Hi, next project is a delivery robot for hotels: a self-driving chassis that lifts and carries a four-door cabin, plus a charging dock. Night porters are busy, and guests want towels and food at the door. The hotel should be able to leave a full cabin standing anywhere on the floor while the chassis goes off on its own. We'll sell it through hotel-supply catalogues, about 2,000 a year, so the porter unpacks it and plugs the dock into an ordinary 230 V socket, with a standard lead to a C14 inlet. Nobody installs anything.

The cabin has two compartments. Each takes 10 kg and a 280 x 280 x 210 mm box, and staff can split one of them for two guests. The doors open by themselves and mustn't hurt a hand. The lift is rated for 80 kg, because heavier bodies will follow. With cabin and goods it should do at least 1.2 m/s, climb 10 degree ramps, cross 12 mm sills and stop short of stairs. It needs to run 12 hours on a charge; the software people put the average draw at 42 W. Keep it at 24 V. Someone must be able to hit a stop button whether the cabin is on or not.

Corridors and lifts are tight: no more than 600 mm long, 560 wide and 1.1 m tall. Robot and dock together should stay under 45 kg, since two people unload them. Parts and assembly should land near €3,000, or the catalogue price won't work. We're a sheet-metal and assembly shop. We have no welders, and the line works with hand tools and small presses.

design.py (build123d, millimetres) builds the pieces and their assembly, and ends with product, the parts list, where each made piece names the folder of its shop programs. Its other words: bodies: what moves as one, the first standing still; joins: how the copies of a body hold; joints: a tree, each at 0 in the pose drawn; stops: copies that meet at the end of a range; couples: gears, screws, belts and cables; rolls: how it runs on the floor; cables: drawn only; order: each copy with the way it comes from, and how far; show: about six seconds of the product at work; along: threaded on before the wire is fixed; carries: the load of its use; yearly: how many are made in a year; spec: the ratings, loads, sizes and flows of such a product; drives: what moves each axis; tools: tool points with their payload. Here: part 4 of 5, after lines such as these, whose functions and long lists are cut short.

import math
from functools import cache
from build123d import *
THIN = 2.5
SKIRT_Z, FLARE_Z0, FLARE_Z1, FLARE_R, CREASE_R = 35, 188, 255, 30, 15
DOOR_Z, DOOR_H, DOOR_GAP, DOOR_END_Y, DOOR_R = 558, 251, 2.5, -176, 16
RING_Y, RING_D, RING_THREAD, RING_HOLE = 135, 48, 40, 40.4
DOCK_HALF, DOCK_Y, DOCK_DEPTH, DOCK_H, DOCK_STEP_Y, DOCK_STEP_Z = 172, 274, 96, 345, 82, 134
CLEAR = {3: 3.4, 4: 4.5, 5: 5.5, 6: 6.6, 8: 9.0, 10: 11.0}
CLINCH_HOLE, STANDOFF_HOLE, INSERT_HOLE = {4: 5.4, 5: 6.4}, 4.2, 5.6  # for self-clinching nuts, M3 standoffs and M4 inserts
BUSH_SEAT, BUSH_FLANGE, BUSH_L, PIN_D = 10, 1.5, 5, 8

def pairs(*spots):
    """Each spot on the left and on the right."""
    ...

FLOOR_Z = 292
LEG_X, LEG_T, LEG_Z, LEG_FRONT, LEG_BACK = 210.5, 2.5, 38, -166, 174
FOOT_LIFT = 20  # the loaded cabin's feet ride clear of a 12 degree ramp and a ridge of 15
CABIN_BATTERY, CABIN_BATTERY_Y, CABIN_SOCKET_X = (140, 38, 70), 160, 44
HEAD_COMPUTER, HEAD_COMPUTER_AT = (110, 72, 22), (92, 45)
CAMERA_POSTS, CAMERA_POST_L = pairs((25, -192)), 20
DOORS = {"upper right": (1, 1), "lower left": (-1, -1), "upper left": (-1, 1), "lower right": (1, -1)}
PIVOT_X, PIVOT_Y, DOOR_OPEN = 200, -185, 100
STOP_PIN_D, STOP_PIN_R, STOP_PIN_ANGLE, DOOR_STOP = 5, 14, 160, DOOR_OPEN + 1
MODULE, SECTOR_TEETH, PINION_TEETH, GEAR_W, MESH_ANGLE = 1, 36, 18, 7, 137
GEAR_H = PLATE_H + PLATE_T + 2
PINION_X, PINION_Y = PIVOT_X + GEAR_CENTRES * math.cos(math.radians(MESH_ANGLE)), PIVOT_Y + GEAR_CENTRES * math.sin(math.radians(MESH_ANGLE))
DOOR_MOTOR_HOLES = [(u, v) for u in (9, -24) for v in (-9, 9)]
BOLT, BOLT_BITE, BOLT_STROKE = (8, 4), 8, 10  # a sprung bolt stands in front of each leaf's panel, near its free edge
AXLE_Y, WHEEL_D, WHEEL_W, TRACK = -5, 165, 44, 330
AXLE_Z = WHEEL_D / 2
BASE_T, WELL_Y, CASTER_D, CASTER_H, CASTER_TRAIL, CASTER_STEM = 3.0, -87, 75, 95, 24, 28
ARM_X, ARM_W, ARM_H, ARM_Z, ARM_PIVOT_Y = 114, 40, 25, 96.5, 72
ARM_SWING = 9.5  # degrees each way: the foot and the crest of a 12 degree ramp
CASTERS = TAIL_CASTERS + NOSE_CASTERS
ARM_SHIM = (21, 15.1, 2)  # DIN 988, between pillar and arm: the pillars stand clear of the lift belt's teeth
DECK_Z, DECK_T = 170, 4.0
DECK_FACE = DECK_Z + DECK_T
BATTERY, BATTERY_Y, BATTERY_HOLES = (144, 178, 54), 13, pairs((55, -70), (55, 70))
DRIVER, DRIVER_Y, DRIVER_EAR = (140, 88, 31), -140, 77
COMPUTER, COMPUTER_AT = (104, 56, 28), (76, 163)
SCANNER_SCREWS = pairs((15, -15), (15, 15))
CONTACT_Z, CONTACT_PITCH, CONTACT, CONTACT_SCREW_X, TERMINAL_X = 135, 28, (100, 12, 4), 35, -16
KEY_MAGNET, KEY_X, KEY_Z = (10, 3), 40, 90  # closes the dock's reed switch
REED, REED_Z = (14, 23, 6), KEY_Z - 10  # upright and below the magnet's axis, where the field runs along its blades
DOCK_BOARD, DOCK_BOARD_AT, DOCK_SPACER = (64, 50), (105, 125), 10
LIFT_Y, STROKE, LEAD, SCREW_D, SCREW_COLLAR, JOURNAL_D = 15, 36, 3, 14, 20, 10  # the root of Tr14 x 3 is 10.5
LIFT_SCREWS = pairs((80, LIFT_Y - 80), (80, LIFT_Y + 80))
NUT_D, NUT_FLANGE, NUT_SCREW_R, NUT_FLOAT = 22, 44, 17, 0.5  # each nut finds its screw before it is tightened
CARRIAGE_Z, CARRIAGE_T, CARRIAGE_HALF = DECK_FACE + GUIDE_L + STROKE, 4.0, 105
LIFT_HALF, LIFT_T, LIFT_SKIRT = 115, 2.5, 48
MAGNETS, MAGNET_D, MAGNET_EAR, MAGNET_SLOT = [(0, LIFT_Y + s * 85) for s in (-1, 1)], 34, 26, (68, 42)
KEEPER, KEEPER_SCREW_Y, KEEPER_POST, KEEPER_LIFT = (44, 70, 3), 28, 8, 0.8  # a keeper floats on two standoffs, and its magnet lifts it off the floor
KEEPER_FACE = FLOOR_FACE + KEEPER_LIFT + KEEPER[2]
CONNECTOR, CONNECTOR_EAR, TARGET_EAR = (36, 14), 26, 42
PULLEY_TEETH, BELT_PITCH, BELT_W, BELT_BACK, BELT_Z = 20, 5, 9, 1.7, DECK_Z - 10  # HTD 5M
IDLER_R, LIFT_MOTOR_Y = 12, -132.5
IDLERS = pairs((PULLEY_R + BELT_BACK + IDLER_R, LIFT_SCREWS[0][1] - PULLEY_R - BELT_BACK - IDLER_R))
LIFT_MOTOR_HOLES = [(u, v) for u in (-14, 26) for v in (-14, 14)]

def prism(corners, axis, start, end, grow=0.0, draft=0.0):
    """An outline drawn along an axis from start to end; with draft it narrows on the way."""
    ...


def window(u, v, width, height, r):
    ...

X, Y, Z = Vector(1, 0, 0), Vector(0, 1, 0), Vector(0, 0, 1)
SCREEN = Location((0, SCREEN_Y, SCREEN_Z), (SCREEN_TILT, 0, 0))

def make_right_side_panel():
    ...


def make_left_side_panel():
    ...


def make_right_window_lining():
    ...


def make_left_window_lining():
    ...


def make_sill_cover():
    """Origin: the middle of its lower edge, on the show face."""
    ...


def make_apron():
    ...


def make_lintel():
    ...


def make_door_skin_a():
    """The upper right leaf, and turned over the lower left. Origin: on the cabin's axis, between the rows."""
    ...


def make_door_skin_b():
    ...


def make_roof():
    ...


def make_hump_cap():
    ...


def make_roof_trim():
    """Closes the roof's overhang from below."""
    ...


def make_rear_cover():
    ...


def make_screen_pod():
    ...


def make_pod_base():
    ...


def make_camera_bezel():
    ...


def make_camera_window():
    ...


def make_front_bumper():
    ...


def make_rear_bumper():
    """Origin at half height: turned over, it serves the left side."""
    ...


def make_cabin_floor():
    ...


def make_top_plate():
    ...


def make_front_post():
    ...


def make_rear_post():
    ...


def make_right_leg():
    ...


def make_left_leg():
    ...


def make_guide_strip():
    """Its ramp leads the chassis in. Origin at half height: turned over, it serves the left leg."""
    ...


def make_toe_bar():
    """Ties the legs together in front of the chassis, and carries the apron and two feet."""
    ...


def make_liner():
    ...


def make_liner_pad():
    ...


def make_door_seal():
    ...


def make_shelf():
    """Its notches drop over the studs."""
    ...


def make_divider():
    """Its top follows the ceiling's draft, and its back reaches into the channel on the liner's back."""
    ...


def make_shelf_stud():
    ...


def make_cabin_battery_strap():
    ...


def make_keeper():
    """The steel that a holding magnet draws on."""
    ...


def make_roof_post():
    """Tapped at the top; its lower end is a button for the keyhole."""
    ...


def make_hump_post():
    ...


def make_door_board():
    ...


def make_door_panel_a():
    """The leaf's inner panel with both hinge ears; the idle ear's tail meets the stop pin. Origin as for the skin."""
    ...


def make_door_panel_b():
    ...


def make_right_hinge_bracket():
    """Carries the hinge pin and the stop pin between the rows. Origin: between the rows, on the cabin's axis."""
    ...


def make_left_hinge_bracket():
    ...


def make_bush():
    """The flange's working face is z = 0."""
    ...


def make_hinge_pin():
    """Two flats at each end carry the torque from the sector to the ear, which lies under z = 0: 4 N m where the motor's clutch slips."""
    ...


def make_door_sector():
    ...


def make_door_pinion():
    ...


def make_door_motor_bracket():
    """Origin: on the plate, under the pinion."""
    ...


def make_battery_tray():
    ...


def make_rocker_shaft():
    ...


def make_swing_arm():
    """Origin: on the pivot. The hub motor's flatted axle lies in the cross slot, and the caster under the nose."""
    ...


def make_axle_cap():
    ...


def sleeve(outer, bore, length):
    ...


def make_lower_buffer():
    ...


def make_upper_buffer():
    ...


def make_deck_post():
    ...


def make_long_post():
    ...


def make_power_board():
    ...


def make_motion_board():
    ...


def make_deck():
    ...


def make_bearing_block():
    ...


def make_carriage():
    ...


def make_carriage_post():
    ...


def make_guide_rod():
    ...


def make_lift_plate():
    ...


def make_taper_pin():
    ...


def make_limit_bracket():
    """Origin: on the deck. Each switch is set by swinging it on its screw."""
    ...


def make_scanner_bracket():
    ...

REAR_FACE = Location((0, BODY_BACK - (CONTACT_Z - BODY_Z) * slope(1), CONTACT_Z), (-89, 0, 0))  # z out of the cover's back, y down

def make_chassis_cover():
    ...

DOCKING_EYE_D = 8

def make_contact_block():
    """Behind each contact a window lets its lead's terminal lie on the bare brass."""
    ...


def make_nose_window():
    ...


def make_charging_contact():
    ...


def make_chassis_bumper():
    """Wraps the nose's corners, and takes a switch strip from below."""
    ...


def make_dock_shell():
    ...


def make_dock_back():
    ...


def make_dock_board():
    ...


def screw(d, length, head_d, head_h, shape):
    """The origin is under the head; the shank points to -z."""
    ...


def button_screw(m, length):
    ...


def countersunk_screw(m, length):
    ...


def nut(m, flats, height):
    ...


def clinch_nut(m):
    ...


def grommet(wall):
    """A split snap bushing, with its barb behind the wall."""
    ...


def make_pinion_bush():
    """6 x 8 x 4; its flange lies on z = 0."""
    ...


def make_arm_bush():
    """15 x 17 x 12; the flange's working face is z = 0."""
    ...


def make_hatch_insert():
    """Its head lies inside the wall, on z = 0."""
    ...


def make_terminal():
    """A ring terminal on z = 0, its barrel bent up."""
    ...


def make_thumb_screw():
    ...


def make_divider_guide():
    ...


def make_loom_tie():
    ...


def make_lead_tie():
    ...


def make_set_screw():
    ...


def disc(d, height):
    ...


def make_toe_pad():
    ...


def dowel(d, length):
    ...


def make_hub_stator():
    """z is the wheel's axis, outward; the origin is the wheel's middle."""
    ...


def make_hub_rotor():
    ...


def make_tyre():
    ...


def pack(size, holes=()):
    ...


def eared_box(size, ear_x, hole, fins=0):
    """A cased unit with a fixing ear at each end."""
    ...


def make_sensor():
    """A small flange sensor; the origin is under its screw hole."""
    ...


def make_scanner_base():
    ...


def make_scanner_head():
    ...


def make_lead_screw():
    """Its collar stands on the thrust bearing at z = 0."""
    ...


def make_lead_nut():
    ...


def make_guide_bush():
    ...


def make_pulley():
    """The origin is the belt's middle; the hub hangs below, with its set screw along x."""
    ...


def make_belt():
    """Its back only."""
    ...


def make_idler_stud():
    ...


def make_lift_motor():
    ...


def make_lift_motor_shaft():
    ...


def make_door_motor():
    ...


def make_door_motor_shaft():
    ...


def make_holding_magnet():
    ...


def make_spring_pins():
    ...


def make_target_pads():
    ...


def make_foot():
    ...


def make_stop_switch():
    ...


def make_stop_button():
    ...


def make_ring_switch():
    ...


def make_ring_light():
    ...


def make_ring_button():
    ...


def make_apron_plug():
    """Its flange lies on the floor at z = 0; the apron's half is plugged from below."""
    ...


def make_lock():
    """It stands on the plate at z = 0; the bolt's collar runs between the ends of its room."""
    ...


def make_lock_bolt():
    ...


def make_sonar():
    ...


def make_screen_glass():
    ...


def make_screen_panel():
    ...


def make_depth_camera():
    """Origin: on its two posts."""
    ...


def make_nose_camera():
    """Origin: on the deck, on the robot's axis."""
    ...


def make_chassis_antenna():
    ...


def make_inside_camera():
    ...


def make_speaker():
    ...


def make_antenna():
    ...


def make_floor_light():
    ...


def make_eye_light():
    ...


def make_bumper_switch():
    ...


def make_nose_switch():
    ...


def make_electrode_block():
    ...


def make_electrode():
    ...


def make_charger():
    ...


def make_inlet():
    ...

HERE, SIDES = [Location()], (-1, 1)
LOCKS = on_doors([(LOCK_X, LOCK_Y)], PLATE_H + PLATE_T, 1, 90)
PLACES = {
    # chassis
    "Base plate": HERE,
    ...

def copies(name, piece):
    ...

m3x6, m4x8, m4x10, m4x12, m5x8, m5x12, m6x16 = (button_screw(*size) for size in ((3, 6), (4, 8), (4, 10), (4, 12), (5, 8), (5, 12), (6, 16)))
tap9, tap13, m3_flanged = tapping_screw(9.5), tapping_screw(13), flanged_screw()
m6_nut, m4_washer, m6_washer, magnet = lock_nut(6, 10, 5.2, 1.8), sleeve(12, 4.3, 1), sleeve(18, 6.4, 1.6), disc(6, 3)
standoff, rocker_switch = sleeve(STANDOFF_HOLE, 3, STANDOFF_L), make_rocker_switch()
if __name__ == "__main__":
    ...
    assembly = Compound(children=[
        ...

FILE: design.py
        *copies("Rocker shaft", make_rocker_shaft()),  # Rocker shaft
        *copies("Shaft set screw, thread lock", make_set_screw()),  # Shaft set screw, thread lock
        *copies("Arm shim", sleeve(*ARM_SHIM)),  # Arm shim
        *copies("Shaft washer", m6_washer),  # Shaft washer
        *copies("Shaft screw, thread lock", button_screw(6, 12)),  # Shaft screw, thread lock
        *copies("Long post", make_long_post()),  # Long post
        *copies("Deck post", make_deck_post()),  # Deck post
        *copies("Base screw, thread lock", m5x12),  # Base screw, thread lock
        *copies("Lower buffer", make_lower_buffer()),  # Lower buffer
        *copies("Upper buffer", make_upper_buffer()),  # Upper buffer
        *copies("Swing arm", make_swing_arm()),  # Swing arm
        *copies("Arm bush", make_arm_bush()),  # Arm bush
        *copies("Hub stator", make_hub_stator()),  # Hub stator
        *copies("Hub rotor", make_hub_rotor()),  # Hub rotor
        *copies("Tyre", make_tyre()),  # Tyre
        *copies("Axle cap", make_axle_cap()),  # Axle cap
        *copies("Axle screw, thread lock", screw(6, 35, 10, 6, "cap")),  # Axle screw, thread lock
        *copies("Main battery", pack(BATTERY, BATTERY_HOLES)),  # Main battery
        *copies("Battery tray", make_battery_tray()),  # Battery tray
        *copies("Battery screw, thread lock", m5x8),  # Battery screw, thread lock
        *copies("Tray screw", m5x8),  # Tray screw
        *copies("Wheel driver", eared_box(DRIVER, DRIVER_EAR, CLEAR[5], 9)),  # Wheel driver
        *copies("Driver screw", m5x8),  # Driver screw
        *copies("Power board", make_power_board()),  # Power board
        *copies("Motion board", make_motion_board()),  # Motion board
        *copies("Board screw", m3x6),  # Board screw
        *copies("Drop sensor", make_sensor()),  # Drop sensor
        *copies("Drop sensor screw", m3x6),  # Drop sensor screw
        *copies("Deck", make_deck()),  # Deck
        *copies("Deck standoff", standoff),  # Deck standoff
        *copies("Deck grommet", grommet(DECK_T)),  # Deck grommet
        *copies("Lead tie", make_lead_tie()),  # Lead tie
        *copies("Deck screw, thread lock", m5x12),  # Deck screw, thread lock
        *copies("Navigation computer", eared_box(COMPUTER, COMPUTER[0] / 2 + 6, CLEAR[3], 9)),  # Navigation computer
        *copies("Chassis antenna", make_chassis_antenna()),  # Chassis antenna
        *copies("Nose camera", make_nose_camera()),  # Nose camera
        *copies("Scanner bracket", make_scanner_bracket()),  # Scanner bracket
        *copies("Scanner base", make_scanner_base()),  # Scanner base
        *copies("Scanner head", make_scanner_head()),  # Scanner head
        *copies("Scanner screw", m3x6),  # Scanner screw
        *copies("Deck unit screw", m3x6),  # Deck unit screw
        *copies("Chassis cover", make_chassis_cover()),  # Chassis cover
        *copies("Chassis cover screw", m3_flanged),  # Chassis cover screw
        *copies("Chassis bumper", make_chassis_bumper()),  # Chassis bumper
        *copies("Nose switch", make_nose_switch()),  # Nose switch
        *copies("Hatch insert", make_hatch_insert()),  # Hatch insert
        *copies("Contact block", make_contact_block()),  # Contact block
        *copies("Charging contact", make_charging_contact()),  # Charging contact
        *copies("Contact screw", m3x6),  # Contact screw
        *copies("Ring terminal", make_terminal()),  # Ring terminal
        *copies("Terminal washer", sleeve(7, 3.2, 0.5)),  # Terminal washer
        *copies("Terminal screw", button_screw(3, 5)),  # Terminal screw
        *copies("Contact block screw", m4x10),  # Contact block screw
        *copies("Nose window", make_nose_window()),  # Nose window
        *copies("Key magnet", disc(*KEY_MAGNET)),  # Key magnet
        *copies("Docking sensor", sleeve(DOCKING_EYE_D, 2, 12)),  # Docking sensor
        *copies("Power switch", rocker_switch),  # Power switch
        *copies("Brake switch", rocker_switch),  # Brake switch
        *copies("Stop switch", make_stop_switch()),  # Stop switch
        *copies("Stop button", make_stop_button()),  # Stop button
        *copies("Stop switch nut", nut(22, 27, 5)),  # Stop switch nut
        *copies("Bearing block", make_bearing_block()),  # Bearing block
        *copies("Block screw, thread lock", m4x12),  # Block screw, thread lock
        *copies("Radial bearing outer", sleeve(19, 13, 5)),  # Radial bearing outer
        *copies("Radial bearing inner", sleeve(12.9, JOURNAL_D, 5)),  # Radial bearing inner
        *copies("Thrust bearing seat", sleeve(24, 11, 4.5)),  # Thrust bearing seat
        *copies("Thrust bearing washer", sleeve(23.6, JOURNAL_D, 4.5)),  # Thrust bearing washer
        *copies("Lead screw", make_lead_screw()),  # Lead screw
        *copies("Lead nut", make_lead_nut()),  # Lead nut
        *copies("Pulley", make_pulley()),  # Pulley
        *copies("Pulley set screw, thread lock", make_set_screw()),  # Pulley set screw, thread lock
        *copies("Belt", make_belt()),  # Belt
        *copies("Idler stud", make_idler_stud()),  # Idler stud
        *copies("Idler roller", sleeve(2 * IDLER_R, 8.06, 12)),  # Idler roller
        *copies("Idler nut", m6_nut),  # Idler nut
        *copies("Lift motor", make_lift_motor()),  # Lift motor
        *copies("Lift motor shaft", make_lift_motor_shaft()),  # Lift motor shaft
        *copies("Lift motor screw, thread lock", m4x10),  # Lift motor screw, thread lock
        *copies("Guide bush", make_guide_bush()),  # Guide bush
        *copies("Guide screw, thread lock", m4x10),  # Guide screw, thread lock
        *copies("Guide rod", make_guide_rod()),  # Guide rod
        *copies("Stop collar", m6_washer),  # Stop collar
        *copies("Collar screw, thread lock", m5x12),  # Collar screw, thread lock
        *copies("Limit bracket", make_limit_bracket()),  # Limit bracket
        *copies("Limit switch", make_sensor()),  # Limit switch
        *copies("Limit switch screw", m3x6),  # Limit switch screw
        *copies("Limit magnet", magnet),  # Limit magnet
        *copies("Carriage", make_carriage()),  # Carriage
        *copies("Carriage post", make_carriage_post()),  # Carriage post
        *copies("Carriage screw, thread lock", m5x12),  # Carriage screw, thread lock
        *copies("Lead nut screw, thread lock", m4x10),  # Lead nut screw, thread lock
        *copies("Lift plate", make_lift_plate()),  # Lift plate
        *copies("Lift plate screw, thread lock", m5x12),  # Lift plate screw, thread lock
        *copies("Taper pin", make_taper_pin()),  # Taper pin
        *copies("Taper pin screw, thread lock", m5x12),  # Taper pin screw, thread lock
        *copies("Holding magnet", make_holding_magnet()),  # Holding magnet
        *copies("Spring pin block", make_spring_pins()),  # Spring pin block
        *copies("Lift unit screw", m4x8),  # Lift unit screw
        *copies("Cabin floor", make_cabin_floor()),  # Cabin floor
        *copies("Clinch nut", clinch_nut(5)),  # Clinch nut
        *copies("Keeper standoff", sleeve(STANDOFF_HOLE, 3, KEEPER_POST)),  # Keeper standoff
        *copies("Keeper", make_keeper()),  # Keeper
        *copies("Keeper washer", sleeve(7, STANDOFF_HOLE + 0.1, FLOOR_Z + KEEPER_POST - KEEPER_FACE)),  # Keeper washer
        *copies("Keeper screw", m3_flanged),  # Keeper screw
        *copies("Target pad block", make_target_pads()),  # Target pad block
        *copies("Pad block screw", countersunk_screw(3, 6)),  # Pad block screw
        *copies("Apron plug", make_apron_plug()),  # Apron plug
        *copies("Cabin switch", rocker_switch),  # Cabin switch
        *copies("Front post", make_front_post()),  # Front post
        *copies("Rear post", make_rear_post()),  # Rear post
        *copies("Floor screw, thread lock", m6x16),  # Floor screw, thread lock
        *copies("Top screw, thread lock", m6x16),  # Top screw, thread lock
        *copies("Left leg", make_left_leg()),  # Left leg
        *copies("Right leg", make_right_leg()),  # Right leg
        *copies("Leg screw, thread lock", m5x8),  # Leg screw, thread lock
        *copies("Guide strip", make_guide_strip()),  # Guide strip
        *copies("Strip screw", tap9),  # Strip screw
        *copies("Parking foot", make_foot()),  # Parking foot
        *copies("Foot nut", m6_nut),  # Foot nut
        *copies("Toe bar", make_toe_bar()),  # Toe bar
        *copies("Toe pad", make_toe_pad()),  # Toe pad
        *copies("Toe bar nut", clinch_nut(4)),  # Toe bar nut
        *copies("Toe bar screw", m4x8),  # Toe bar screw
        *copies("Cabin battery", pack(CABIN_BATTERY)),  # Cabin battery
        *copies("Cabin battery strap", make_cabin_battery_strap()),  # Cabin battery strap
        *copies("Cabin strap screw", button_screw(3, 5)),  # Cabin strap screw
        *copies("Liner", make_liner()),  # Liner
        *copies("Liner pad", make_liner_pad()),  # Liner pad
        *copies("Liner washer", sleeve(15, 5.3, 1.2)),  # Liner washer
        *copies("Liner screw", m5x12),  # Liner screw
        *copies("Divider guide", make_divider_guide()),  # Divider guide
        *copies("Loom tie", make_loom_tie()),  # Loom tie
        *copies("Door seal", make_door_seal()),  # Door seal
        *copies("Inside camera", make_inside_camera()),  # Inside camera
        *copies("Shelf stud", make_shelf_stud()),  # Shelf stud
        *copies("Stud screw", button_screw(5, 25)),  # Stud screw
        *copies("Shelf", make_shelf()),  # Shelf
        *copies("Divider", make_divider()),  # Divider
        *copies("Shelf nut", clinch_nut(4)),  # Shelf nut
        *copies("Divider screw", make_thumb_screw()),  # Divider screw
        *copies("Top plate", make_top_plate()),  # Top plate
        *copies("Roof post", make_roof_post()),  # Roof post
        *copies("Hump post", make_hump_post()),  # Hump post
        *copies("Hump post screw, thread lock", m4x12),  # Hump post screw, thread lock
        *copies("Door board standoff", standoff),  # Door board standoff
        *copies("Door board", make_door_board()),  # Door board
        *copies("Door board screw", m3x6),  # Door board screw
        *copies("Display computer", eared_box(HEAD_COMPUTER, HEAD_COMPUTER[0] / 2 + 6, CLEAR[3], 9)),  # Display computer
        *copies("Speaker", make_speaker()),  # Speaker
        *copies("Head unit screw", m3x6),  # Head unit screw
        *copies("Camera standoff", sleeve(STANDOFF_HOLE, 3, CAMERA_POST_L)),  # Camera standoff
        *copies("Depth camera", make_depth_camera()),  # Depth camera
        *copies("Camera screw", button_screw(3, 8)),  # Camera screw
        *copies("Door skin A", make_door_skin_a()),  # Door skin A
        *copies("Door skin B", make_door_skin_b()),  # Door skin B
        *copies("Door panel A", make_door_panel_a()),  # Door panel A
        *copies("Door panel B", make_door_panel_b()),  # Door panel B
        *copies("Door screw", tap9),  # Door screw
        *copies("Door magnet", magnet),  # Door magnet
        *copies("Ear bush", make_bush()),  # Ear bush
        *copies("Plate bush", make_bush()),  # Plate bush
        *copies("Pinion bush", make_pinion_bush()),  # Pinion bush
        *copies("Hinge pin", make_hinge_pin()),  # Hinge pin
        *copies("Ear washer", m4_washer),  # Ear washer
        *copies("Ear screw, thread lock", m4x8),  # Ear screw, thread lock
        *copies("Door sector", make_door_sector()),  # Door sector
        *copies("Sector washer", m4_washer),  # Sector washer
        *copies("Sector screw, thread lock", m4x8),  # Sector screw, thread lock
        *copies("Door pinion", make_door_pinion()),  # Door pinion
        *copies("Door motor shaft", make_door_motor_shaft()),  # Door motor shaft
        *copies("Door motor", make_door_motor()),  # Door motor
        *copies("Door motor bracket", make_door_motor_bracket()),  # Door motor bracket
        *copies("Door motor screw, thread lock", m3x6),  # Door motor screw, thread lock
        *copies("Bracket screw, thread lock", m3x6),  # Bracket screw, thread lock
        *copies("Door switch", make_sensor()),  # Door switch
        *copies("Door switch screw", m3x6),  # Door switch screw
        *copies("Door lock", make_lock()),  # Door lock
        *copies("Lock bolt", make_lock_bolt()),  # Lock bolt
        *copies("Lock screw, thread lock", button_screw(3, 5)),  # Lock screw, thread lock
        *copies("Left hinge bracket", make_left_hinge_bracket()),  # Left hinge bracket
        *copies("Right hinge bracket", make_right_hinge_bracket()),  # Right hinge bracket
        *copies("Middle pin", dowel(PIN_D, 16)),  # Middle pin
        *copies("Stop pin", dowel(STOP_PIN_D, 14)),  # Stop pin
        *copies("Hinge bracket screw, thread lock", button_screw(4, 20)),  # Hinge bracket screw, thread lock
        *copies("Rear cover", make_rear_cover()),  # Rear cover
        *copies("Rear cover screw", m5x12),  # Rear cover screw
        *copies("Apron", make_apron()),  # Apron
        *copies("Apron screw", tap13),  # Apron screw
        *copies("Apron lip screw", m3_flanged),  # Apron lip screw
        *copies("Sonar", make_sonar()),  # Sonar
        *copies("Floor light", make_floor_light()),  # Floor light
        *copies("Left side panel", make_left_side_panel()),  # Left side panel
        *copies("Right side panel", make_right_side_panel()),  # Right side panel
        *copies("Left window lining", make_left_window_lining()),  # Left window lining
        *copies("Right window lining", make_right_window_lining()),  # Right window lining
        *copies("Sill cover", make_sill_cover()),  # Sill cover
        *copies("Side screw", tap13),  # Side screw
        *copies("Lintel", make_lintel()),  # Lintel
        *copies("Top lip screw", m3_flanged),  # Top lip screw
        *copies("Roof trim", make_roof_trim()),  # Roof trim
        *copies("Trim screw", m3_flanged),  # Trim screw
        *copies("Roof", make_roof()),  # Roof
        *copies("Ring switch", make_ring_switch()),  # Ring switch
        *copies("Ring light", make_ring_light()),  # Ring light
        *copies("Ring button", make_ring_button()),  # Ring button
        *copies("Ring switch nut", nut(RING_THREAD, 46, 5)),  # Ring switch nut
        *copies("Eye light", make_eye_light()),  # Eye light
        *copies("Antenna", make_antenna()),  # Antenna
        *copies("Hump screw", m4x12),  # Hump screw
        *copies("Hump cap", make_hump_cap()),  # Hump cap
        *copies("Pod base", make_pod_base()),  # Pod base
        *copies("Screen pod", make_screen_pod()),  # Screen pod
        *copies("Pod screw", tap13),  # Pod screw
        *copies("Roof screw", button_screw(4, 16)),  # Roof screw
        *copies("Screen glass", make_screen_glass()),  # Screen glass
        *copies("Screen panel", make_screen_panel()),  # Screen panel
        *copies("Camera bezel", make_camera_bezel()),  # Camera bezel
        *copies("Camera window", make_camera_window()),  # Camera window
        *copies("Front bumper", make_front_bumper()),  # Front bumper
        *copies("Bumper switch", make_bumper_switch()),  # Bumper switch
        *copies("Rear bumper", make_rear_bumper()),  # Rear bumper
        *copies("Dock shell", make_dock_shell()),  # Dock shell
        *copies("Dock back", make_dock_back()),  # Dock back
        *copies("Dock screw", tap13),  # Dock screw
        *copies("Electrode block", make_electrode_block()),  # Electrode block
        *copies("Plus electrode", make_electrode()),  # Plus electrode
        *copies("Minus electrode", make_electrode()),  # Minus electrode
        *copies("Charger", make_charger()),  # Charger
        *copies("Charger screw", m4x8),  # Charger screw
        *copies("Dock spacer", nut(3, 5.5, DOCK_SPACER)),  # Dock spacer
        *copies("Dock board", make_dock_board()),  # Dock board
        *copies("Dock board screw", m3x6),  # Dock board screw
        *copies("Reed switch", prism(window(0, 0, *REED[:2], 1), "Z", 0, REED[2])),  # Reed switch
        *copies("Mains inlet", make_inlet()),  # Mains inlet
    ])


# ---- The product's data
def made(material, finish, folder=None):
    return {"folder": folder, "material": material, "finish": finish}


def std(name):
    return {"bought": name}


def unit(name, finish, grams, threads=None, material=None):
    return {"bought": name, "finish": finish, "grams": grams, **({"threads": threads} if threads else {}), **({"material": material} if material else {})}


COARSE = {3: 0.5, 4: 0.7, 5: 0.8, 6: 1.0, 10: 1.5}


def tapped(m, spots, z0, z1, pitch=None):
    return [{"male": False, "d": m, "pitch": pitch or COARSE[m], "from": [x, y, z0], "to": [x, y, z1]} for x, y in spots]


def male(m, start, end, pitch=None):
    return {"male": True, "d": m, "pitch": pitch or COARSE[m], "from": list(start), "to": list(end)}


def nth(name, *numbers):
    return [f"{name}-{n}" for n in numbers]


def every(*names):
    return [copy for name in names for copy in nth(name, *range(1, len(PLACES[name]) + 1))]


def share(k, of, *names):
    """The k-th of so many equal shares of each piece's copies."""
    return [copy for name in names for size in [len(PLACES[name]) // of] for copy in every(name)[k * size:(k + 1) * size]]


def span(first, last):
    """All copies of the pieces from first to last in PLACES."""
    names = list(PLACES)
    return every(*names[names.index(first):names.index(last) + 1])


def joined(how, first, second):
    """Each copy of first with its share of second."""
    return [[a, second[k * len(second) // len(first)], how] for k, a in enumerate(first)]


def put(names, way, travel):
    return [{"put": names, "from": [round(v, 4) for v in way], "travel": travel}]


def axial(names, travel=40, way=1):
    """Copies that go in along their own z, as screws do: one step for each direction."""
    steps = {}
    for copy in names:
        name, _, number = copy.rpartition("-")
        steps.setdefault(tuple(round(v * way, 4) for v in PLACES[name][int(number) - 1].z_axis.direction), []).append(copy)
    return [step for direction, group in steps.items() for step in put(group, direction, travel)]


def group(name, steps, way, travel):
    return [{"group": name, "steps": steps}, *put(["@" + name], way, travel)]


def start(*names):
    return [{"put": list(names)}]


SHEET, BAR = "aluminium 5052-H32", "aluminium 6061-T6"
WHITE, ORANGE, RED_ORANGE = "#e4e4e0 plastic", "#d4663e plastic", "#c8481e plastic"
HUB_MOTOR = "6.5 inch brushless hub motor 24 V 150 W, 6 N m, with spring-applied brake 6 N m, solid tyre, sealed bearings and 4096-count encoder"
CASTER = "swivel castor 75 mm, 50 kg, M10 stem"
LEAD_SCREW = "lead screw Tr14 x 3 with bronze flange nut, collar and machined end"
LIFT_MOTOR = "worm gear motor 24 V 50 W, 20:1, 160 rpm, 1.8 N m, with encoder and suppressor"
DOOR_MOTOR = "worm gear motor 24 V 6 W, 340:1, 18 rpm, 0.8 N m, with slip clutch, encoder and suppressor"
IDLER = "belt idler 24 x 12 on ball bearings, M6 stud"
SCANNER = "laser scanner (lidar) 360 degrees, 25 m, 5 V 2 W"
STOP = "short-body emergency stop button 22 mm, latching, three normally closed contacts"
LOCK = "solenoid lock 24 V 6 W, sprung flat bolt 8 x 4, 10 mm stroke, 5 N"
NAVIGATOR = "fanless navigation computer 24 V 12 W with inertial unit, CAN, Ethernet, USB, Wi-Fi, 4G, elevator radio and two stub antennas"
TAPE_SWITCH = "tape switch strip 24 V, normally open, with 8.2 k end resistor"
HALL = "Hall switch 5 V, flange mount"
RING_SWITCH = "ring-lit push button 40 mm, 24 V"
TOUCHSCREEN = "10.1 inch touchscreen 1920 x 1080 with cover glass, 12 V 4 W"
ELECTRODES = "sprung charging electrode block 30 V 10 A with travel switch and infrared beacon"
FLANGED = "flanged button head screw ISO 7380-2 M3x6"
PIECES = {
    "Base plate": made("mild steel S235", "black paint"),
    "Board standoff": std("STANDOFF M3x10"),
    "Base clinch nut": std("CLINCH M5"),
    "Caster stem": unit(CASTER, "zinc steel", 110, [male(10, (0, 0, CASTER_H + CASTER_STEM), (0, 0, CASTER_H))]),
    "Caster fork": unit(CASTER, "zinc steel", 140),
    "Caster wheel": unit(CASTER, "dark grey plastic", 80),
    "Caster nut": std("ISO7040 M10"),
    "Pillar": made(SHEET, "aluminium"),
    "Rocker shaft": made("free-cutting steel 11SMnPb30", "zinc steel"),
    "Shaft set screw, thread lock": std("ISO4026 M4x6"),
    "Arm shim": unit("shim washer DIN 988 15 x 21 x 2", "steel", 2.6, material="steel DC01"),
    "Shaft washer": unit("large washer ISO 7093 M6", "zinc steel", 3, material="mild steel S235"),
    "Shaft screw, thread lock": std("ISO7380 M6x12"),
    "Long post": made("free-cutting steel 11SMnPb30", "zinc steel"),
    "Deck post": made(BAR, "aluminium"),
    "Base screw, thread lock": std("ISO7380 M5x12"),
    "Lower buffer": made("rubber EPDM", "black rubber"),
    "Upper buffer": made("rubber EPDM", "black rubber"),
    "Swing arm": made(BAR, "aluminium"),
    "Arm bush": unit("flanged polymer plain bearing 15 x 17 x 12", "dark grey plastic", 1.2, material="acetal (POM)"),
    "Hub stator": unit(HUB_MOTOR, "steel", 1700),
    "Hub rotor": unit(HUB_MOTOR, "aluminium", 850),
    "Tyre": unit(HUB_MOTOR, "black rubber", 400, material="rubber NR"),
    "Axle cap": made(BAR, "aluminium"),
    "Axle screw, thread lock": std("ISO4762 M6x35"),
    "Main battery": unit("lithium-ion battery pack 25.2 V 20 Ah, 40 A peak, with protection and management board on CAN, fuse and thermistor", "#2a62b8 plastic", 2900, tapped(5, BATTERY_HOLES, 0, 8)),
    "Battery tray": made(SHEET, "aluminium"),
    "Battery screw, thread lock": std("ISO7380 M5x8"),
    "Tray screw": std("ISO7380 M5x8"),
    "Wheel driver": unit("two-channel hub servo driver 24 V 2 x 15 A, CAN, with inrush limiter, dynamic brake, brake outputs and release input", "black paint", 380),
    "Driver screw": std("ISO7380 M5x8"),
    "Power board": made("FR4", "green"),
    "Motion board": made("FR4", "green"),
    "Board screw": std("ISO7380 M3x6"),
    "Drop sensor": unit("infrared drop sensor 5 V, flange mount", "black plastic", 4),
    "Drop sensor screw": std("ISO7380 M3x6"),
    "Deck": made(SHEET, "aluminium"),
    "Deck standoff": std("STANDOFF M3x10"),
    "Deck grommet": unit("split nylon snap bushing (cable grommet) for a 22 mm hole", "black plastic", 1, material="PA6"),
    "Lead tie": unit("self-adhesive cable tie mount 13 x 13 with tie", "white plastic", 0.6, material="PA6"),
    "Deck screw, thread lock": std("ISO7380 M5x12"),
    "Navigation computer": unit(NAVIGATOR, "dark grey paint", 230),
    "Chassis antenna": unit(NAVIGATOR, "black plastic", 5),
    "Nose camera": unit("USB depth camera 5 V 2 W on a tilted foot", "dark grey plastic", 45),
    "Scanner bracket": made(SHEET, "aluminium"),
    "Scanner base": unit(SCANNER, "dark grey plastic", 110, tapped(3, SCANNER_SCREWS, 0, 7)),
    "Scanner head": unit(SCANNER, "black plastic", 60),
    "Scanner screw": std("ISO7380 M3x6"),
    "Deck unit screw": std("ISO7380 M3x6"),
    "Chassis cover": made("ABS", WHITE),
    "Chassis cover screw": unit(FLANGED, "zinc steel", 0.5, [male(3, (0, 0, -6), (0, 0, 0))], "bolt steel 23MnB4"),
    "Chassis bumper": made("rubber EPDM", "black rubber"),
    "Nose switch": unit(TAPE_SWITCH, "yellow plastic", 20, material="TPE"),
    "Hatch insert": unit("headed heat-set insert M4, knurled brass", "brass", 1.5, tapped(4, [(0, 0)], 0.3 - THIN, 3), "brass C360"),
    "Contact block": made("ABS V0", "black plastic"),
    "Charging contact": made("brass C360", "nickel"),
    "Contact screw": std("ISO7380 M3x6"),
    "Ring terminal": unit("crimp ring terminal M3 for 1.5 mm2, tinned", "nickel", 0.7, material="copper"),
    "Terminal washer": std("DIN137 M3"),
    "Terminal screw": std("ISO7380 M3x5"),
    "Contact block screw": std("ISO7380 M4x10"),
    "Nose window": made("acrylic", "black plastic"),
    "Key magnet": std("MAGNET 10x3"),
    "Docking sensor": unit("infrared docking receiver 5 V, 8 mm barrel", "black plastic", 2),
    "Power switch": std("SWITCH rocker"),
    "Brake switch": std("SWITCH rocker"),
    "Stop switch": unit(STOP, "dark grey plastic", 22, [male(22, (0, 0, -12), (0, 0, 0), 1)]),
    "Stop button": unit(STOP, "#b3202a plastic", 8),
    "Stop switch nut": unit("panel nut M22 x 1", "black plastic", 2, tapped(22, [(0, 0)], 0, 5, 1)),
    "Bearing block": made(BAR, "aluminium"),
    "Block screw, thread lock": std("ISO7380 M4x12"),
    "Radial bearing outer": std("BEARING 6800"),
    "Radial bearing inner": std("BEARING 6800"),
    "Thrust bearing seat": unit("thrust ball bearing 51100", "steel", 11, material="bearing steel 100Cr6"),
    "Thrust bearing washer": unit("thrust ball bearing 51100", "steel", 9, material="bearing steel 100Cr6"),
    "Lead screw": unit(LEAD_SCREW, "steel", 95, material="steel C45"),
    "Lead nut": unit(LEAD_SCREW, "brass", 90, tapped(4, pairs((NUT_SCREW_R, 0)), 0, -6), "phosphor bronze"),
    "Pulley": unit("timing pulley HTD 5M, 20 teeth, bore 10", "aluminium", 28, [{"male": False, "d": 4, "pitch": 0.7, "from": [11, 0, -10], "to": [5, 0, -10]}], BAR),
    "Pulley set screw, thread lock": std("ISO4026 M4x6"),
    "Belt": unit("timing belt HTD 850-5M, 9 wide", "black rubber", 30, material="rubber CR"),
    "Idler stud": unit(IDLER, "steel", 14, [male(6, (0, 0, DECK_Z - BELT_Z + 13), (0, 0, DECK_Z - BELT_Z))]),
    "Idler roller": unit(IDLER, "aluminium", 16),
    "Idler nut": std("ISO7040 M6"),
    "Lift motor": unit(LIFT_MOTOR, "zinc steel", 620, tapped(4, LIFT_MOTOR_HOLES, 0, 8.8)),
    "Lift motor shaft": unit(LIFT_MOTOR, "steel", 40),
    "Lift motor screw, thread lock": std("ISO7380 M4x10"),
    "Guide bush": unit("flanged linear ball bush LMH12", "steel", 70),
    "Guide screw, thread lock": std("ISO7380 M4x10"),
    "Guide rod": made("hardened shaft steel", "steel"),
    "Stop collar": unit("large washer ISO 7093 M6", "zinc steel", 3, material="mild steel S235"),
    "Collar screw, thread lock": std("ISO7380 M5x12"),
    "Limit bracket": made(SHEET, "aluminium"),
    "Limit switch": unit(HALL, "black plastic", 4),
    "Limit switch screw": std("ISO7380 M3x6"),
    "Limit magnet": std("MAGNET 6x3"),
    "Carriage": made(SHEET, "aluminium"),
    "Carriage post": made(BAR, "aluminium"),
    "Carriage screw, thread lock": std("ISO7380 M5x12"),
    "Lead nut screw, thread lock": std("ISO7380 M4x10"),
    "Lift plate": made(SHEET, "dark grey paint"),
    "Lift plate screw, thread lock": std("ISO7380 M5x12"),
    "Taper pin": made("free-cutting steel 11SMnPb30", "zinc steel"),
    "Taper pin screw, thread lock": std("ISO7380 M5x12"),
    "Holding magnet": unit("permanent holding magnet 250 N with 24 V 3 W release coil", "zinc steel", 130, tapped(4, pairs((MAGNET_EAR, 0)), -LIFT_T, -LIFT_T - 6)),
    "Spring pin block": unit("floating spring-pin connector, 12 poles, 24 V 5 A, with shunts that open on mating", "black plastic", 14, tapped(4, pairs((CONNECTOR_EAR, 0)), -LIFT_T, -LIFT_T - 6)),
    "Lift unit screw": std("ISO7380 M4x8"),
    "Cabin floor": made(SHEET, "aluminium"),
    "Clinch nut": std("CLINCH M5"),
    "Keeper standoff": std("STANDOFF M3x8"),
    "Keeper": made("mild steel S235", "zinc steel"),
    "Keeper washer": unit("foam washer 4.3 x 7 x 1.2", "black foam", 0.1, material="foam"),
    "Keeper screw": unit(FLANGED, "zinc steel", 0.5, [male(3, (0, 0, -6), (0, 0, 0))], "bolt steel 23MnB4"),
    "Target pad block": unit("gold pad block for the spring-pin connector, 12 poles, with a shunt that opens on mating", "black plastic", 16, tapped(3, pairs((TARGET_EAR, 0)), 0, 5)),
    "Pad block screw": std("ISO10642 M3x6"),
    "Apron plug": unit("snap-in panel connector, 16 poles, 3 mm pitch, keyed", "black plastic", 8),
    "Cabin switch": std("SWITCH rocker"),
    "Front post": made("aluminium 6063-T6", "aluminium"),
    "Rear post": made("aluminium 6063-T6", "aluminium"),
    "Floor screw, thread lock": std("ISO7380 M6x16"),
    "Top screw, thread lock": std("ISO7380 M6x16"),
    "Left leg": made(SHEET, "aluminium"),
    "Right leg": made(SHEET, "aluminium"),
    "Leg screw, thread lock": std("ISO7380 M5x8"),
    "Guide strip": made("acetal (POM)", "black plastic"),
    "Strip screw": std("TAPPING 3.5x9.5"),
    "Parking foot": unit("rubber-soled machine foot 19 x 18, M6 stud", "black plastic", 16, [male(6, (0, 0, LEG_Z - FOOT_LIFT + 11), (0, 0, LEG_Z - FOOT_LIFT))]),
    "Foot nut": std("ISO7040 M6"),
    "Toe bar": made(SHEET, "aluminium"),
    "Toe pad": std("FOOT 16x5"),
    "Toe bar nut": std("CLINCH M4"),
    "Toe bar screw": std("ISO7380 M4x8"),
    "Cabin battery": unit("lithium-ion cabin pack 25.2 V 7 Ah with charger, protection and management board, fuse and thermistor", "#2a62b8 plastic", 760),
    "Cabin battery strap": made(SHEET, "aluminium"),
    "Cabin strap screw": std("ISO7380 M3x5"),
    "Liner": made("ABS", "light grey plastic"),
    "Liner pad": made("foam", "black foam"),
    "Liner washer": unit("large washer ISO 7093 M5", "zinc steel", 1.5, material="mild steel S235"),
    "Liner screw": std("ISO7380 M5x12"),
    "Divider guide": unit("ABS U channel 8 x 5, 60 long", "light grey plastic", 2, material="ABS"),
    "Loom tie": unit("self-adhesive cable tie mount 28 x 28 with tie", "white plastic", 3, material="PA6"),
    "Door seal": made("foam", "black foam"),
    "Inside camera": unit("USB camera module 5 V, wide angle", "black plastic", 10),
    "Shelf stud": made(BAR, "aluminium"),
    "Stud screw": std("ISO7380 M5x25"),
    "Shelf": made(SHEET, "light grey paint"),
    "Divider": made(SHEET, "light grey paint"),
    "Shelf nut": std("CLINCH M4"),
    "Divider screw": unit("knurled thumb screw M4 x 6, low head", "steel", 5, [male(4, (0, 0, -6), (0, 0, 0))], "stainless steel 304"),
    "Top plate": made(SHEET, "aluminium"),
    "Roof post": made(BAR, "aluminium"),
    "Hump post": made(BAR, "aluminium"),
    "Hump post screw, thread lock": std("ISO7380 M4x12"),
    "Door board standoff": std("STANDOFF M3x10"),
    "Door board": made("FR4", "green"),
    "Door board screw": std("ISO7380 M3x6"),
    "Display computer": unit("display computer 24 V 8 W with amplifier, Wi-Fi, 4G and elevator radio", "dark grey paint", 180),
    "Speaker": unit("speaker 50 mm, 4 ohm 3 W", "black plastic", 50),
    "Head unit screw": std("ISO7380 M3x6"),
    "Camera standoff": std("STANDOFF M3x20"),
    "Depth camera": unit("USB depth camera module 5 V 2 W", "dark grey plastic", 35),
    "Camera screw": std("ISO7380 M3x8"),
    "Door skin A": made("ABS", WHITE),
    "Door skin B": made("ABS", WHITE),
    "Door panel A": made(SHEET, "light grey paint"),
    "Door panel B": made(SHEET, "light grey paint"),
    "Door screw": std("TAPPING 3.5x9.5"),
    "Door magnet": std("MAGNET 6x3"),
    "Ear bush": made("acetal (POM)", "white plastic", "bush"),
    "Plate bush": made("acetal (POM)", "white plastic", "bush"),
    "Pinion bush": unit("flanged polymer plain bearing 6 x 8 x 4", "dark grey plastic", 0.2, material="acetal (POM)"),
    "Hinge pin": made("free-cutting steel 11SMnPb30", "zinc steel"),
    "Ear washer": unit("large washer ISO 7093 M4", "zinc steel", 1, material="mild steel S235"),
    "Ear screw, thread lock": std("ISO7380 M4x8"),
    "Door sector": made("sintered steel", "steel"),
    "Sector washer": unit("large washer ISO 7093 M4", "zinc steel", 1, material="mild steel S235"),
    "Sector screw, thread lock": std("ISO7380 M4x8"),
    "Door pinion": made("sintered steel", "steel"),
    "Door motor shaft": unit(DOOR_MOTOR, "steel", 6),
    "Door motor": unit(DOOR_MOTOR, "zinc steel", 155, tapped(3, DOOR_MOTOR_HOLES, 0, 6.6)),
    "Door motor bracket": made("steel DC01", "zinc steel"),
    "Door motor screw, thread lock": std("ISO7380 M3x6"),
    "Bracket screw, thread lock": std("ISO7380 M3x6"),
    "Door switch": unit(HALL, "black plastic", 4),
    "Door switch screw": std("ISO7380 M3x6"),

    "Door lock": unit(LOCK, "zinc steel", 38),
    "Lock bolt": unit(LOCK, "steel", 10),
    "Lock screw, thread lock": std("ISO7380 M3x5"),
    "Left hinge bracket": made("mild steel S235", "zinc steel"),
    "Right hinge bracket": made("mild steel S235", "zinc steel"),
    "Middle pin": std("ISO2338 8x16"),
    "Stop pin": std("ISO2338 5x14"),
    "Hinge bracket screw, thread lock": std("ISO7380 M4x20"),
    "Rear cover": made("ABS", ORANGE),
    "Rear cover screw": std("ISO7380 M5x12"),
    "Apron": made("ABS", WHITE),
    "Apron screw": std("TAPPING 3.5x13"),
    "Apron lip screw": unit(FLANGED, "zinc steel", 0.5, [male(3, (0, 0, -6), (0, 0, 0))], "bolt steel 23MnB4"),
    "Sonar": unit("ultrasonic range sensor 5 V, 18 mm", "black plastic", 8),
    "Floor light": unit("blue LED bar with diffuser 24 V 2 W", "#38a8f0 plastic", 25),
    "Left side panel": made("ABS", WHITE),
    "Right side panel": made("ABS", WHITE),
    "Left window lining": made("ABS", RED_ORANGE),
    "Right window lining": made("ABS", RED_ORANGE),
    "Sill cover": made("ABS", WHITE),
    "Side screw": std("TAPPING 3.5x13"),
    "Lintel": made("ABS", WHITE),
    "Top lip screw": unit(FLANGED, "zinc steel", 0.5, [male(3, (0, 0, -6), (0, 0, 0))], "bolt steel 23MnB4"),
    "Roof trim": made("ABS", RED_ORANGE),
    "Trim screw": unit(FLANGED, "zinc steel", 0.5, [male(3, (0, 0, -6), (0, 0, 0))], "bolt steel 23MnB4"),
    "Roof": made("ABS", WHITE),
    "Ring switch": unit(RING_SWITCH, "black plastic", 22, [male(RING_THREAD, (0, 0, -20), (0, 0, 0), 1.5)]),
    "Ring light": unit(RING_SWITCH, WHITE, 2),
    "Ring button": unit(RING_SWITCH, "steel", 4),
    "Ring switch nut": unit("panel nut M40 x 1.5", "black plastic", 4, tapped(RING_THREAD, [(0, 0)], 0, 5, 1.5)),
    "Eye light": unit("blue LED signal lamp 24 V 1 W", "#3848f0 plastic", 12),
    "Antenna": unit("self-adhesive flat antenna with coaxial lead", "black plastic", 3),
    "Hump screw": std("ISO7380 M4x12"),
    "Hump cap": made("ABS", WHITE),
    "Pod base": made("ABS", WHITE),
    "Screen pod": made("ABS", WHITE),
    "Pod screw": std("TAPPING 3.5x13"),
    "Roof screw": std("ISO7380 M4x16"),
    "Screen glass": unit(TOUCHSCREEN, "black plastic", 50),
    "Screen panel": unit(TOUCHSCREEN, "#5a62b4 plastic", 300),
    "Camera bezel": made("ABS", WHITE),
    "Camera window": made("acrylic", "black plastic"),
    "Front bumper": made("rubber EPDM", "black rubber"),
    "Bumper switch": unit(TAPE_SWITCH, "yellow plastic", 30, material="TPE"),
    "Rear bumper": made("rubber EPDM", "black rubber"),
    "Dock shell": made("ABS V0", WHITE),
    "Dock back": made("ABS V0", WHITE),
    "Dock screw": std("TAPPING 3.5x13"),
    "Electrode block": unit(ELECTRODES, "black plastic", 70),
    "Plus electrode": unit(ELECTRODES, "nickel", 20),
    "Minus electrode": unit(ELECTRODES, "nickel", 20),
    "Charger": unit("enclosed class II battery charger, 230 V to 29.4 V 5 A, fused", "black plastic", 600, [{"male": False, "d": 4, "pitch": 0.7, "from": [s * 60, 0, 0], "to": [s * 60, -9, 0]} for s in SIDES]),
    "Charger screw": std("ISO7380 M4x8"),
    "Dock spacer": unit("hexagon spacer M3 x 10, tapped through", "brass", 1.6, tapped(3, [(0, 0)], 0, DOCK_SPACER), "brass C360"),
    "Dock board": made("FR4", "green"),
    "Dock board screw": std("ISO7380 M3x6"),
    "Reed switch": unit("reed switch 100 V 0.5 A, normally open, in a flat housing", "black plastic", 3),
    "Mains inlet": unit("snap-in mains inlet IEC 60320 C14", "black plastic", 12),
}
for piece_name, entry in PIECES.items():
    if "folder" in entry:
        entry["folder"] = entry["folder"] or piece_name.lower().replace(" ", "_")

HANDS, ERRAND = ("left", "right"), 450
CORNERS = [f"{end} {hand}" for end in ("front", "rear") for hand in HANDS]
SKINS, PANELS = every("Door skin A", "Door skin B"), every("Door panel A", "Door panel B")

BODIES = {"chassis": []}
for k, hand in enumerate(HANDS):
    BODIES[f"{hand} arm"] = share(k, 2, "Swing arm", "Arm bush", "Hub stator", "Axle cap", "Axle screw, thread lock") + share(k + 2, 4, "Caster stem", "Caster nut")
    BODIES[f"{hand} wheel"] = share(k, 2, "Hub rotor", "Tyre")
    BODIES[f"{hand} idler"] = share(k, 2, "Idler roller")
for k, corner in enumerate(CORNERS):
    BODIES[f"{corner} caster"] = share(k, 4, "Caster fork")
    BODIES[f"{corner} caster wheel"] = share(k, 4, "Caster wheel")
    BODIES[f"{corner} lift screw"] = share(k, 4, "Lead screw", "Radial bearing inner", "Thrust bearing washer") + share(k, 5, "Pulley", "Pulley set screw, thread lock")
BODIES["lift motor shaft"] = every("Lift motor shaft") + share(4, 5, "Pulley", "Pulley set screw, thread lock")
BODIES["lift"] = every("Lead nut", "Guide rod", "Stop collar", "Collar screw, thread lock") + span("Limit magnet", "Lift unit screw")
for k, door in enumerate(DOORS):
    BODIES[f"{door} door"] = [SKINS[k], PANELS[k]] + share(k, 4, "Door screw", "Door magnet", "Ear bush", "Hinge pin", "Ear washer", "Ear screw, thread lock", "Door sector", "Sector washer", "Sector screw, thread lock")
    BODIES[f"{door} bolt"] = share(k, 4, "Lock bolt")
    BODIES[f"{door} pinion"] = share(k, 4, "Door pinion", "Door motor shaft")
BODIES["dock"] = span("Dock shell", "Mains inlet")
BODIES["cabin"] = [c for c in span("Cabin floor", "Rear bumper") + share(1, 2, "Stop switch", "Stop button", "Stop switch nut") if not any(c in body for body in BODIES.values())]


def hinge(name, on, point, axis, **more):
    return {"name": name, "type": "hinge", "on": on, "moves": name, "at": list(point), "axis": list(axis), **more}


JOINTS = [
    *[hinge(f"{hand} arm", "chassis", (s * ARM_X, ARM_PIVOT_Y, ARM_Z), X, range=[-ARM_SWING, ARM_SWING]) for s, hand in zip(SIDES, HANDS)],
    *[hinge(f"{hand} wheel", f"{hand} arm", (s * TRACK / 2, AXLE_Y, AXLE_Z), X) for s, hand in zip(SIDES, HANDS)],
    *[hinge(f"{corner} caster", on, (x, y, CASTER_H - 12), Z) for corner, on, (x, y) in zip(CORNERS, ("chassis", "chassis", "left arm", "right arm"), CASTERS)],
    *[hinge(f"{corner} caster wheel", f"{corner} caster", (x, y - CASTER_TRAIL, CASTER_D / 2), X) for corner, (x, y) in zip(CORNERS, CASTERS)],
    {"name": "lift", "type": "slide", "on": "chassis", "moves": "lift", "at": [0, LIFT_Y, CARRIAGE_Z], "axis": [0, 0, 1], "range": [-STROKE, 0], "after": {"cabin": STROKE - FOOT_LIFT}},
    *[hinge(f"{corner} lift screw", "chassis", (x, y, DECK_FACE), Z) for corner, (x, y) in zip(CORNERS, LIFT_SCREWS)],
    hinge("lift motor shaft", "chassis", (0, LIFT_MOTOR_Y, DECK_FACE), Z),
    *[hinge(f"{hand} idler", "chassis", (x, y, BELT_Z), Z) for hand, (x, y) in zip(HANDS, IDLERS)],
    {"name": "cabin", "type": "slide", "on": "lift", "moves": "cabin", "at": [0, LIFT_Y, FLOOR_Z], "axis": [0, 0, 1], "range": [0, FLOOR_Z - SKIRT_Z], "lifts_off": True, "comes_out": True},
    *[hinge(f"{door} door", "cabin", (sx * PIVOT_X, PIVOT_Y, DOOR_Z + sz * DOOR_H / 2), Z * sx, range=[0, DOOR_OPEN], after={f"{door} bolt": BOLT_STROKE}) for door, (sx, sz) in DOORS.items()],
    *[{"name": f"{door} bolt", "type": "slide", "on": "cabin", "moves": f"{door} bolt", "at": list(place.position), "axis": [0, 0, sz], "range": [0, BOLT_STROKE],
       "holds_by": [f"Lock bolt-{k}", f"Door lock-{k}"]} for k, ((door, (_, sz)), place) in enumerate(zip(DOORS.items(), LOCKS), 1)],  # the lock's own spring keeps its bolt out
    *[hinge(f"{door} pinion", "cabin", (sx * PINION_X, PINION_Y, DOOR_Z + sz * (GEAR_H + GEAR_W / 2)), Z * sx) for door, (sx, sz) in DOORS.items()],
    {"name": "dock", "type": "slide", "on": "chassis", "moves": "dock", "at": [0, DOCK_Y, CONTACT_Z], "axis": [0, 1, 0], "range": [0, ERRAND], "loose": True},
]

COUPLES = [
    {"follows": f"{CORNERS[0]} lift screw", "drive": "lift", "ratio": -360 / LEAD, "between": ["Lead screw-1", "Lead nut-1"], "unit": True},
    *[{"follows": name, "drive": f"{CORNERS[0]} lift screw", "between": [f"Pulley-{k}", "Pulley-1"], "belt": "Belt-1"} for k, name in enumerate([f"{c} lift screw" for c in CORNERS[1:]] + ["lift motor shaft"], 2)],
    *[{"follows": f"{hand} idler", "drive": "lift motor shaft", "between": [f"Idler roller-{k}", "Pulley-5"], "belt": "Belt-1", "crossed": True} for k, hand in enumerate(HANDS, 1)],
    *[{"follows": f"{door} pinion", "drive": f"{door} door", "ratio": -SECTOR_TEETH / PINION_TEETH, "between": [f"Door pinion-{k}", f"Door sector-{k}"]} for k, door in enumerate(DOORS, 1)],
]

JOINS = [
    *joined("press", every("Board standoff", "Base clinch nut"), ["Base plate-1"]),
    *joined("press", every("Toe bar nut"), ["Toe bar-1"]),
    *joined("press", every("Shelf nut"), ["Shelf-1"]),
    *joined("press", every("Deck standoff"), ["Deck-1"]),
    *joined("press", every("Hatch insert"), ["Chassis cover-1"]),
    *joined("snap", every("Deck grommet"), ["Deck-1"]),
    *joined("glue", every("Lead tie"), ["Deck-1"]),
    *joined("press", every("Door board standoff", "Camera standoff"), ["Top plate-1"]),
    *joined("press", every("Clinch nut", "Keeper standoff"), ["Cabin floor-1"]),
    *joined("snap", every("Apron plug", "Cabin switch"), ["Cabin floor-1"]),
    *joined("glue", every("Toe pad"), ["Toe bar-1"]),
    *joined("glue", every("Lower buffer"), nth("Long post", 1, 2)),
    *joined("glue", every("Upper buffer"), nth("Long post", 1, 2)),
    *joined("press", every("Arm bush"), every("Swing arm")),
    *joined("press", every("Ear bush"), PANELS),
    *joined("press", every("Plate bush"), ["Top plate-1", "Cabin floor-1"] * 2),
    *joined("press", every("Pinion bush"), ["Top plate-1", "Cabin floor-1"] * 2),
    *joined("press", every("Middle pin"), every("Left hinge bracket", "Right hinge bracket")),
    *joined("press", every("Stop pin"), every("Left hinge bracket", "Right hinge bracket")),
    *joined("glue", every("Door pinion"), every("Door motor shaft")),
    *joined("press", every("Radial bearing outer"), every("Bearing block")),
    *joined("press", every("Thrust bearing seat"), every("Bearing block")),
    *joined("press", every("Radial bearing inner"), every("Lead screw")),
    *joined("press", every("Thrust bearing washer"), every("Lead screw")),
    *joined("snap", every("Power switch", "Brake switch"), ["Chassis cover-1"]), ["Mains inlet-1", "Dock shell-1", "snap"],
    *[["Shelf-1", stud, "rests"] for stud in every("Shelf stud")],
    *joined("glue", every("Door magnet"), SKINS),
    *joined("glue", every("Door seal", "Inside camera", "Divider guide", "Loom tie"), ["Liner-1"]),
    *joined("glue", every("Liner pad"), ["Cabin floor-1"]),
    *joined("glue", every("Sonar", "Floor light", "Front bumper"), ["Apron-1"]),
    *joined("glue", every("Left window lining", "Right window lining"), every("Left side panel", "Right side panel")),
    *joined("glue", every("Rear bumper"), every("Left side panel", "Right side panel")),
    *joined("glue", every("Antenna", "Eye light", "Hump cap"), ["Roof-1"]),
    *joined("glue", every("Screen glass", "Camera bezel"), ["Screen pod-1"]),
    ["Camera window-1", "Camera bezel-1", "glue"], ["Bumper switch-1", "Front bumper-1", "glue"], ["Limit magnet-1", "Carriage-1", "glue"],
    ["Chassis bumper-1", "Chassis cover-1", "glue"], ["Nose switch-1", "Chassis bumper-1", "glue"],
    *joined("glue", every("Docking sensor", "Nose window", "Key magnet"), ["Contact block-1"]),
    *joined("glue", every("Electrode block", "Reed switch"), ["Dock shell-1"]),
]


def arm_steps(k):
    """The rocker goes onto its shaft, the post through its tail, and the wheel under it."""
    own, out = lambda *names: share(k, 2, *names), X * SIDES[k]
    return [*axial(own("Arm shim"), 60),
            *group(f"{HANDS[k]} rocker", [*start(*own("Swing arm")), *axial(own("Arm bush"), 20, -1), *put(share(k + 2, 4, "Caster stem", "Caster fork", "Caster wheel"), -Z, 60),
                                         *axial(share(k + 2, 4, "Caster nut"))], out, 90),
            *axial(own("Shaft washer"), 20), *axial(own("Shaft screw, thread lock"), 20), *put(own("Lower buffer"), out, 60), *put(nth("Long post", k + 1), Z, 150),
            *axial(nth("Base screw, thread lock", k + 1)), *put(own("Upper buffer"), Z, 60), *put(own("Hub stator", "Hub rotor", "Tyre"), out, 90),
            {"put": own("Axle cap"), "path": [[0, 0, -12], list(out * 5), [0, 0, -80]]}, *axial(own("Axle screw, thread lock"), 90)]


def door_steps(k):
    """A leaf with its pin, let down onto the bush or pin under it."""
    own = lambda *names: share(k, 4, *names)
    return group(f"{list(DOORS)[k]} leaf", [
        *start(PANELS[k]), *axial(own("Ear bush"), 20, -1), *axial(own("Hinge pin"), 20), *axial(own("Ear washer"), 20), *axial(own("Ear screw, thread lock"), 20),
        *group(f"{list(DOORS)[k]} skin", [*start(SKINS[k]), *put(own("Door magnet"), Y, 30)], -Y, 60), *axial(own("Door screw"))], Z, 600)


def door_drive_steps(k):
    own, out = lambda *names: share(k, 4, *names), Z * list(DOORS.values())[k][1]
    return [*put(own("Door sector"), out, 30), *axial(own("Sector washer"), 20), *axial(own("Sector screw, thread lock"), 20),
            *group(f"{list(DOORS)[k]} drive", [*start(*own("Door motor", "Door motor shaft")), *put(own("Door motor bracket"), -out, 30),
                                               *axial(own("Door motor screw, thread lock"), 20), *put(own("Door pinion"), -out, 30)], out, 50),
            *put(own("Door lock", "Lock bolt"), out, 40), *axial(own("Bracket screw, thread lock", "Lock screw, thread lock"))]


def lift_screw_steps(k):
    """The 51100 comes apart: its seat is pressed into the block and its shaft washer onto the screw, so no press force passes its balls."""
    own = lambda *names: share(k, 4, *names)
    return [*put(own("Radial bearing outer", "Radial bearing inner"), -Z, 20), *put(own("Thrust bearing seat"), Z, 40),
            # a sleeve backs the 6800's inner ring from below while the screw goes in
            *group(f"{CORNERS[k]} spindle", [*start(*own("Lead screw", "Lead nut")), *put(own("Thrust bearing washer"), -Z, 50)], Z, 120)]


LIFT_STEPS = [
    *start("Deck-1"), *put(every("Deck standoff", "Drop sensor", "Lead tie"), -Z, 20), *put(every("Bearing block", "Guide bush", "Deck grommet"), Z, 40),
    *axial(every("Block screw, thread lock", "Guide screw, thread lock", "Drop sensor screw")),
    *[step for k in range(4) for step in lift_screw_steps(k)],
    *put(every("Lift motor", "Lift motor shaft"), Z, 110), *axial(every("Lift motor screw, thread lock")), *put(every("Pulley"), -Z, 40), *axial(every("Pulley set screw, thread lock"), 12),
    *[step for k in range(2) for step in put(share(k, 2, "Idler stud", "Idler roller"), -Z, 50)], *axial(every("Idler nut")),
    *group("limit switches", [*start("Limit bracket-1"), *axial(every("Limit switch"), 20), *axial(every("Limit switch screw"), 20)], Z, 100),
    *put(["Nose camera-1"], Z, 100), *axial(nth("Deck unit screw", 5, 6), 100),
    *group("scanner", [*start("Scanner bracket-1"), *put(every("Scanner base", "Scanner head"), Z, 30), *axial(every("Scanner screw"), 60)], Z, 100),
    *put(every("Navigation computer", "Chassis antenna"), Z, 120), *axial(nth("Deck unit screw", 1, 2, 3, 4, 7, 8), 120),
    *group("carriage", [*start("Carriage-1"), *put(every("Carriage post"), Z, 20), *put(every("Guide rod"), -Z, 20), *axial(every("Carriage screw, thread lock"), 80), *axial(["Limit magnet-1"], 20)], Z, 130),
    *axial(every("Lead nut screw, thread lock"), 60), *axial(every("Stop collar"), 30), *axial(every("Collar screw, thread lock")),
    {"put": ["Belt-1"], "in_place": "threaded"},  # slipped over the pulleys with the motor slid in
]

# All that the base, the deck and the lift plate carry is plugged before the cover goes on; the cover's and the contact block's leads are plugged through the hatch.
CHASSIS_STEPS = [
    *start("Base plate-1"), *put(every("Board standoff"), -Z, 50), *axial(every("Base clinch nut")),
    *[step for k in range(2) for step in put(share(k, 4, "Caster stem", "Caster fork", "Caster wheel"), -Z, 60)], *axial(nth("Caster nut", 1, 2)),
    *put(every("Pillar", "Deck post") + nth("Long post", 3, 4), Z, 70), *axial(every("Base screw, thread lock")[2:], 90),
    *put(["Rocker shaft-1"], X, 280), *axial(every("Shaft set screw, thread lock")), *arm_steps(0), *arm_steps(1),
    *put(every("Wheel driver", "Power board"), Z, 160), *axial(every("Driver screw") + share(0, 2, "Board screw"), 160),
    *group("lift deck", LIFT_STEPS, Z, 100), *axial(every("Deck screw, thread lock"), 130), *put(["Motion board-1"], Z, 120), *axial(share(1, 2, "Board screw"), 120),
    *group("lift plate", [*start("Lift plate-1"), *put(every("Taper pin"), Z, 20), *axial(every("Taper pin screw, thread lock"), 60), *put(every("Holding magnet", "Spring pin block"), -Z, 60),
                          *axial(every("Lift unit screw"))], Z, 70),
    *axial(every("Lift plate screw, thread lock")),
    *group("chassis cover", [
        *start("Chassis cover-1"), *put(share(0, 2, "Stop switch", "Stop button"), Z, 60), *axial(["Stop switch nut-1"], 220), *put(every("Power switch", "Brake switch"), Z, 40),
        *axial(every("Hatch insert"), 20), *group("nose bumper", [*start("Chassis bumper-1"), *put(["Nose switch-1"], -Z, 30)], Y, 80)], Z, 300),
    *axial(every("Chassis cover screw"), 130),
    *group("battery", [*start("Battery tray-1"), *put(["Main battery-1"], Z, 20), *axial(every("Battery screw, thread lock"))], -Z, 100), *axial(every("Tray screw")),
    *group("contacts", [*start("Contact block-1"), *axial(every("Charging contact", "Docking sensor", "Nose window", "Key magnet"), 20), *axial(every("Contact screw", "Ring terminal"), 20),
                        *axial(every("Terminal washer"), 20), *axial(every("Terminal screw"), 20)], REAR_FACE.z_axis.direction, 30),
    *axial(every("Contact block screw"), 30),
]

SCREEN_UP = SCREEN.z_axis.direction
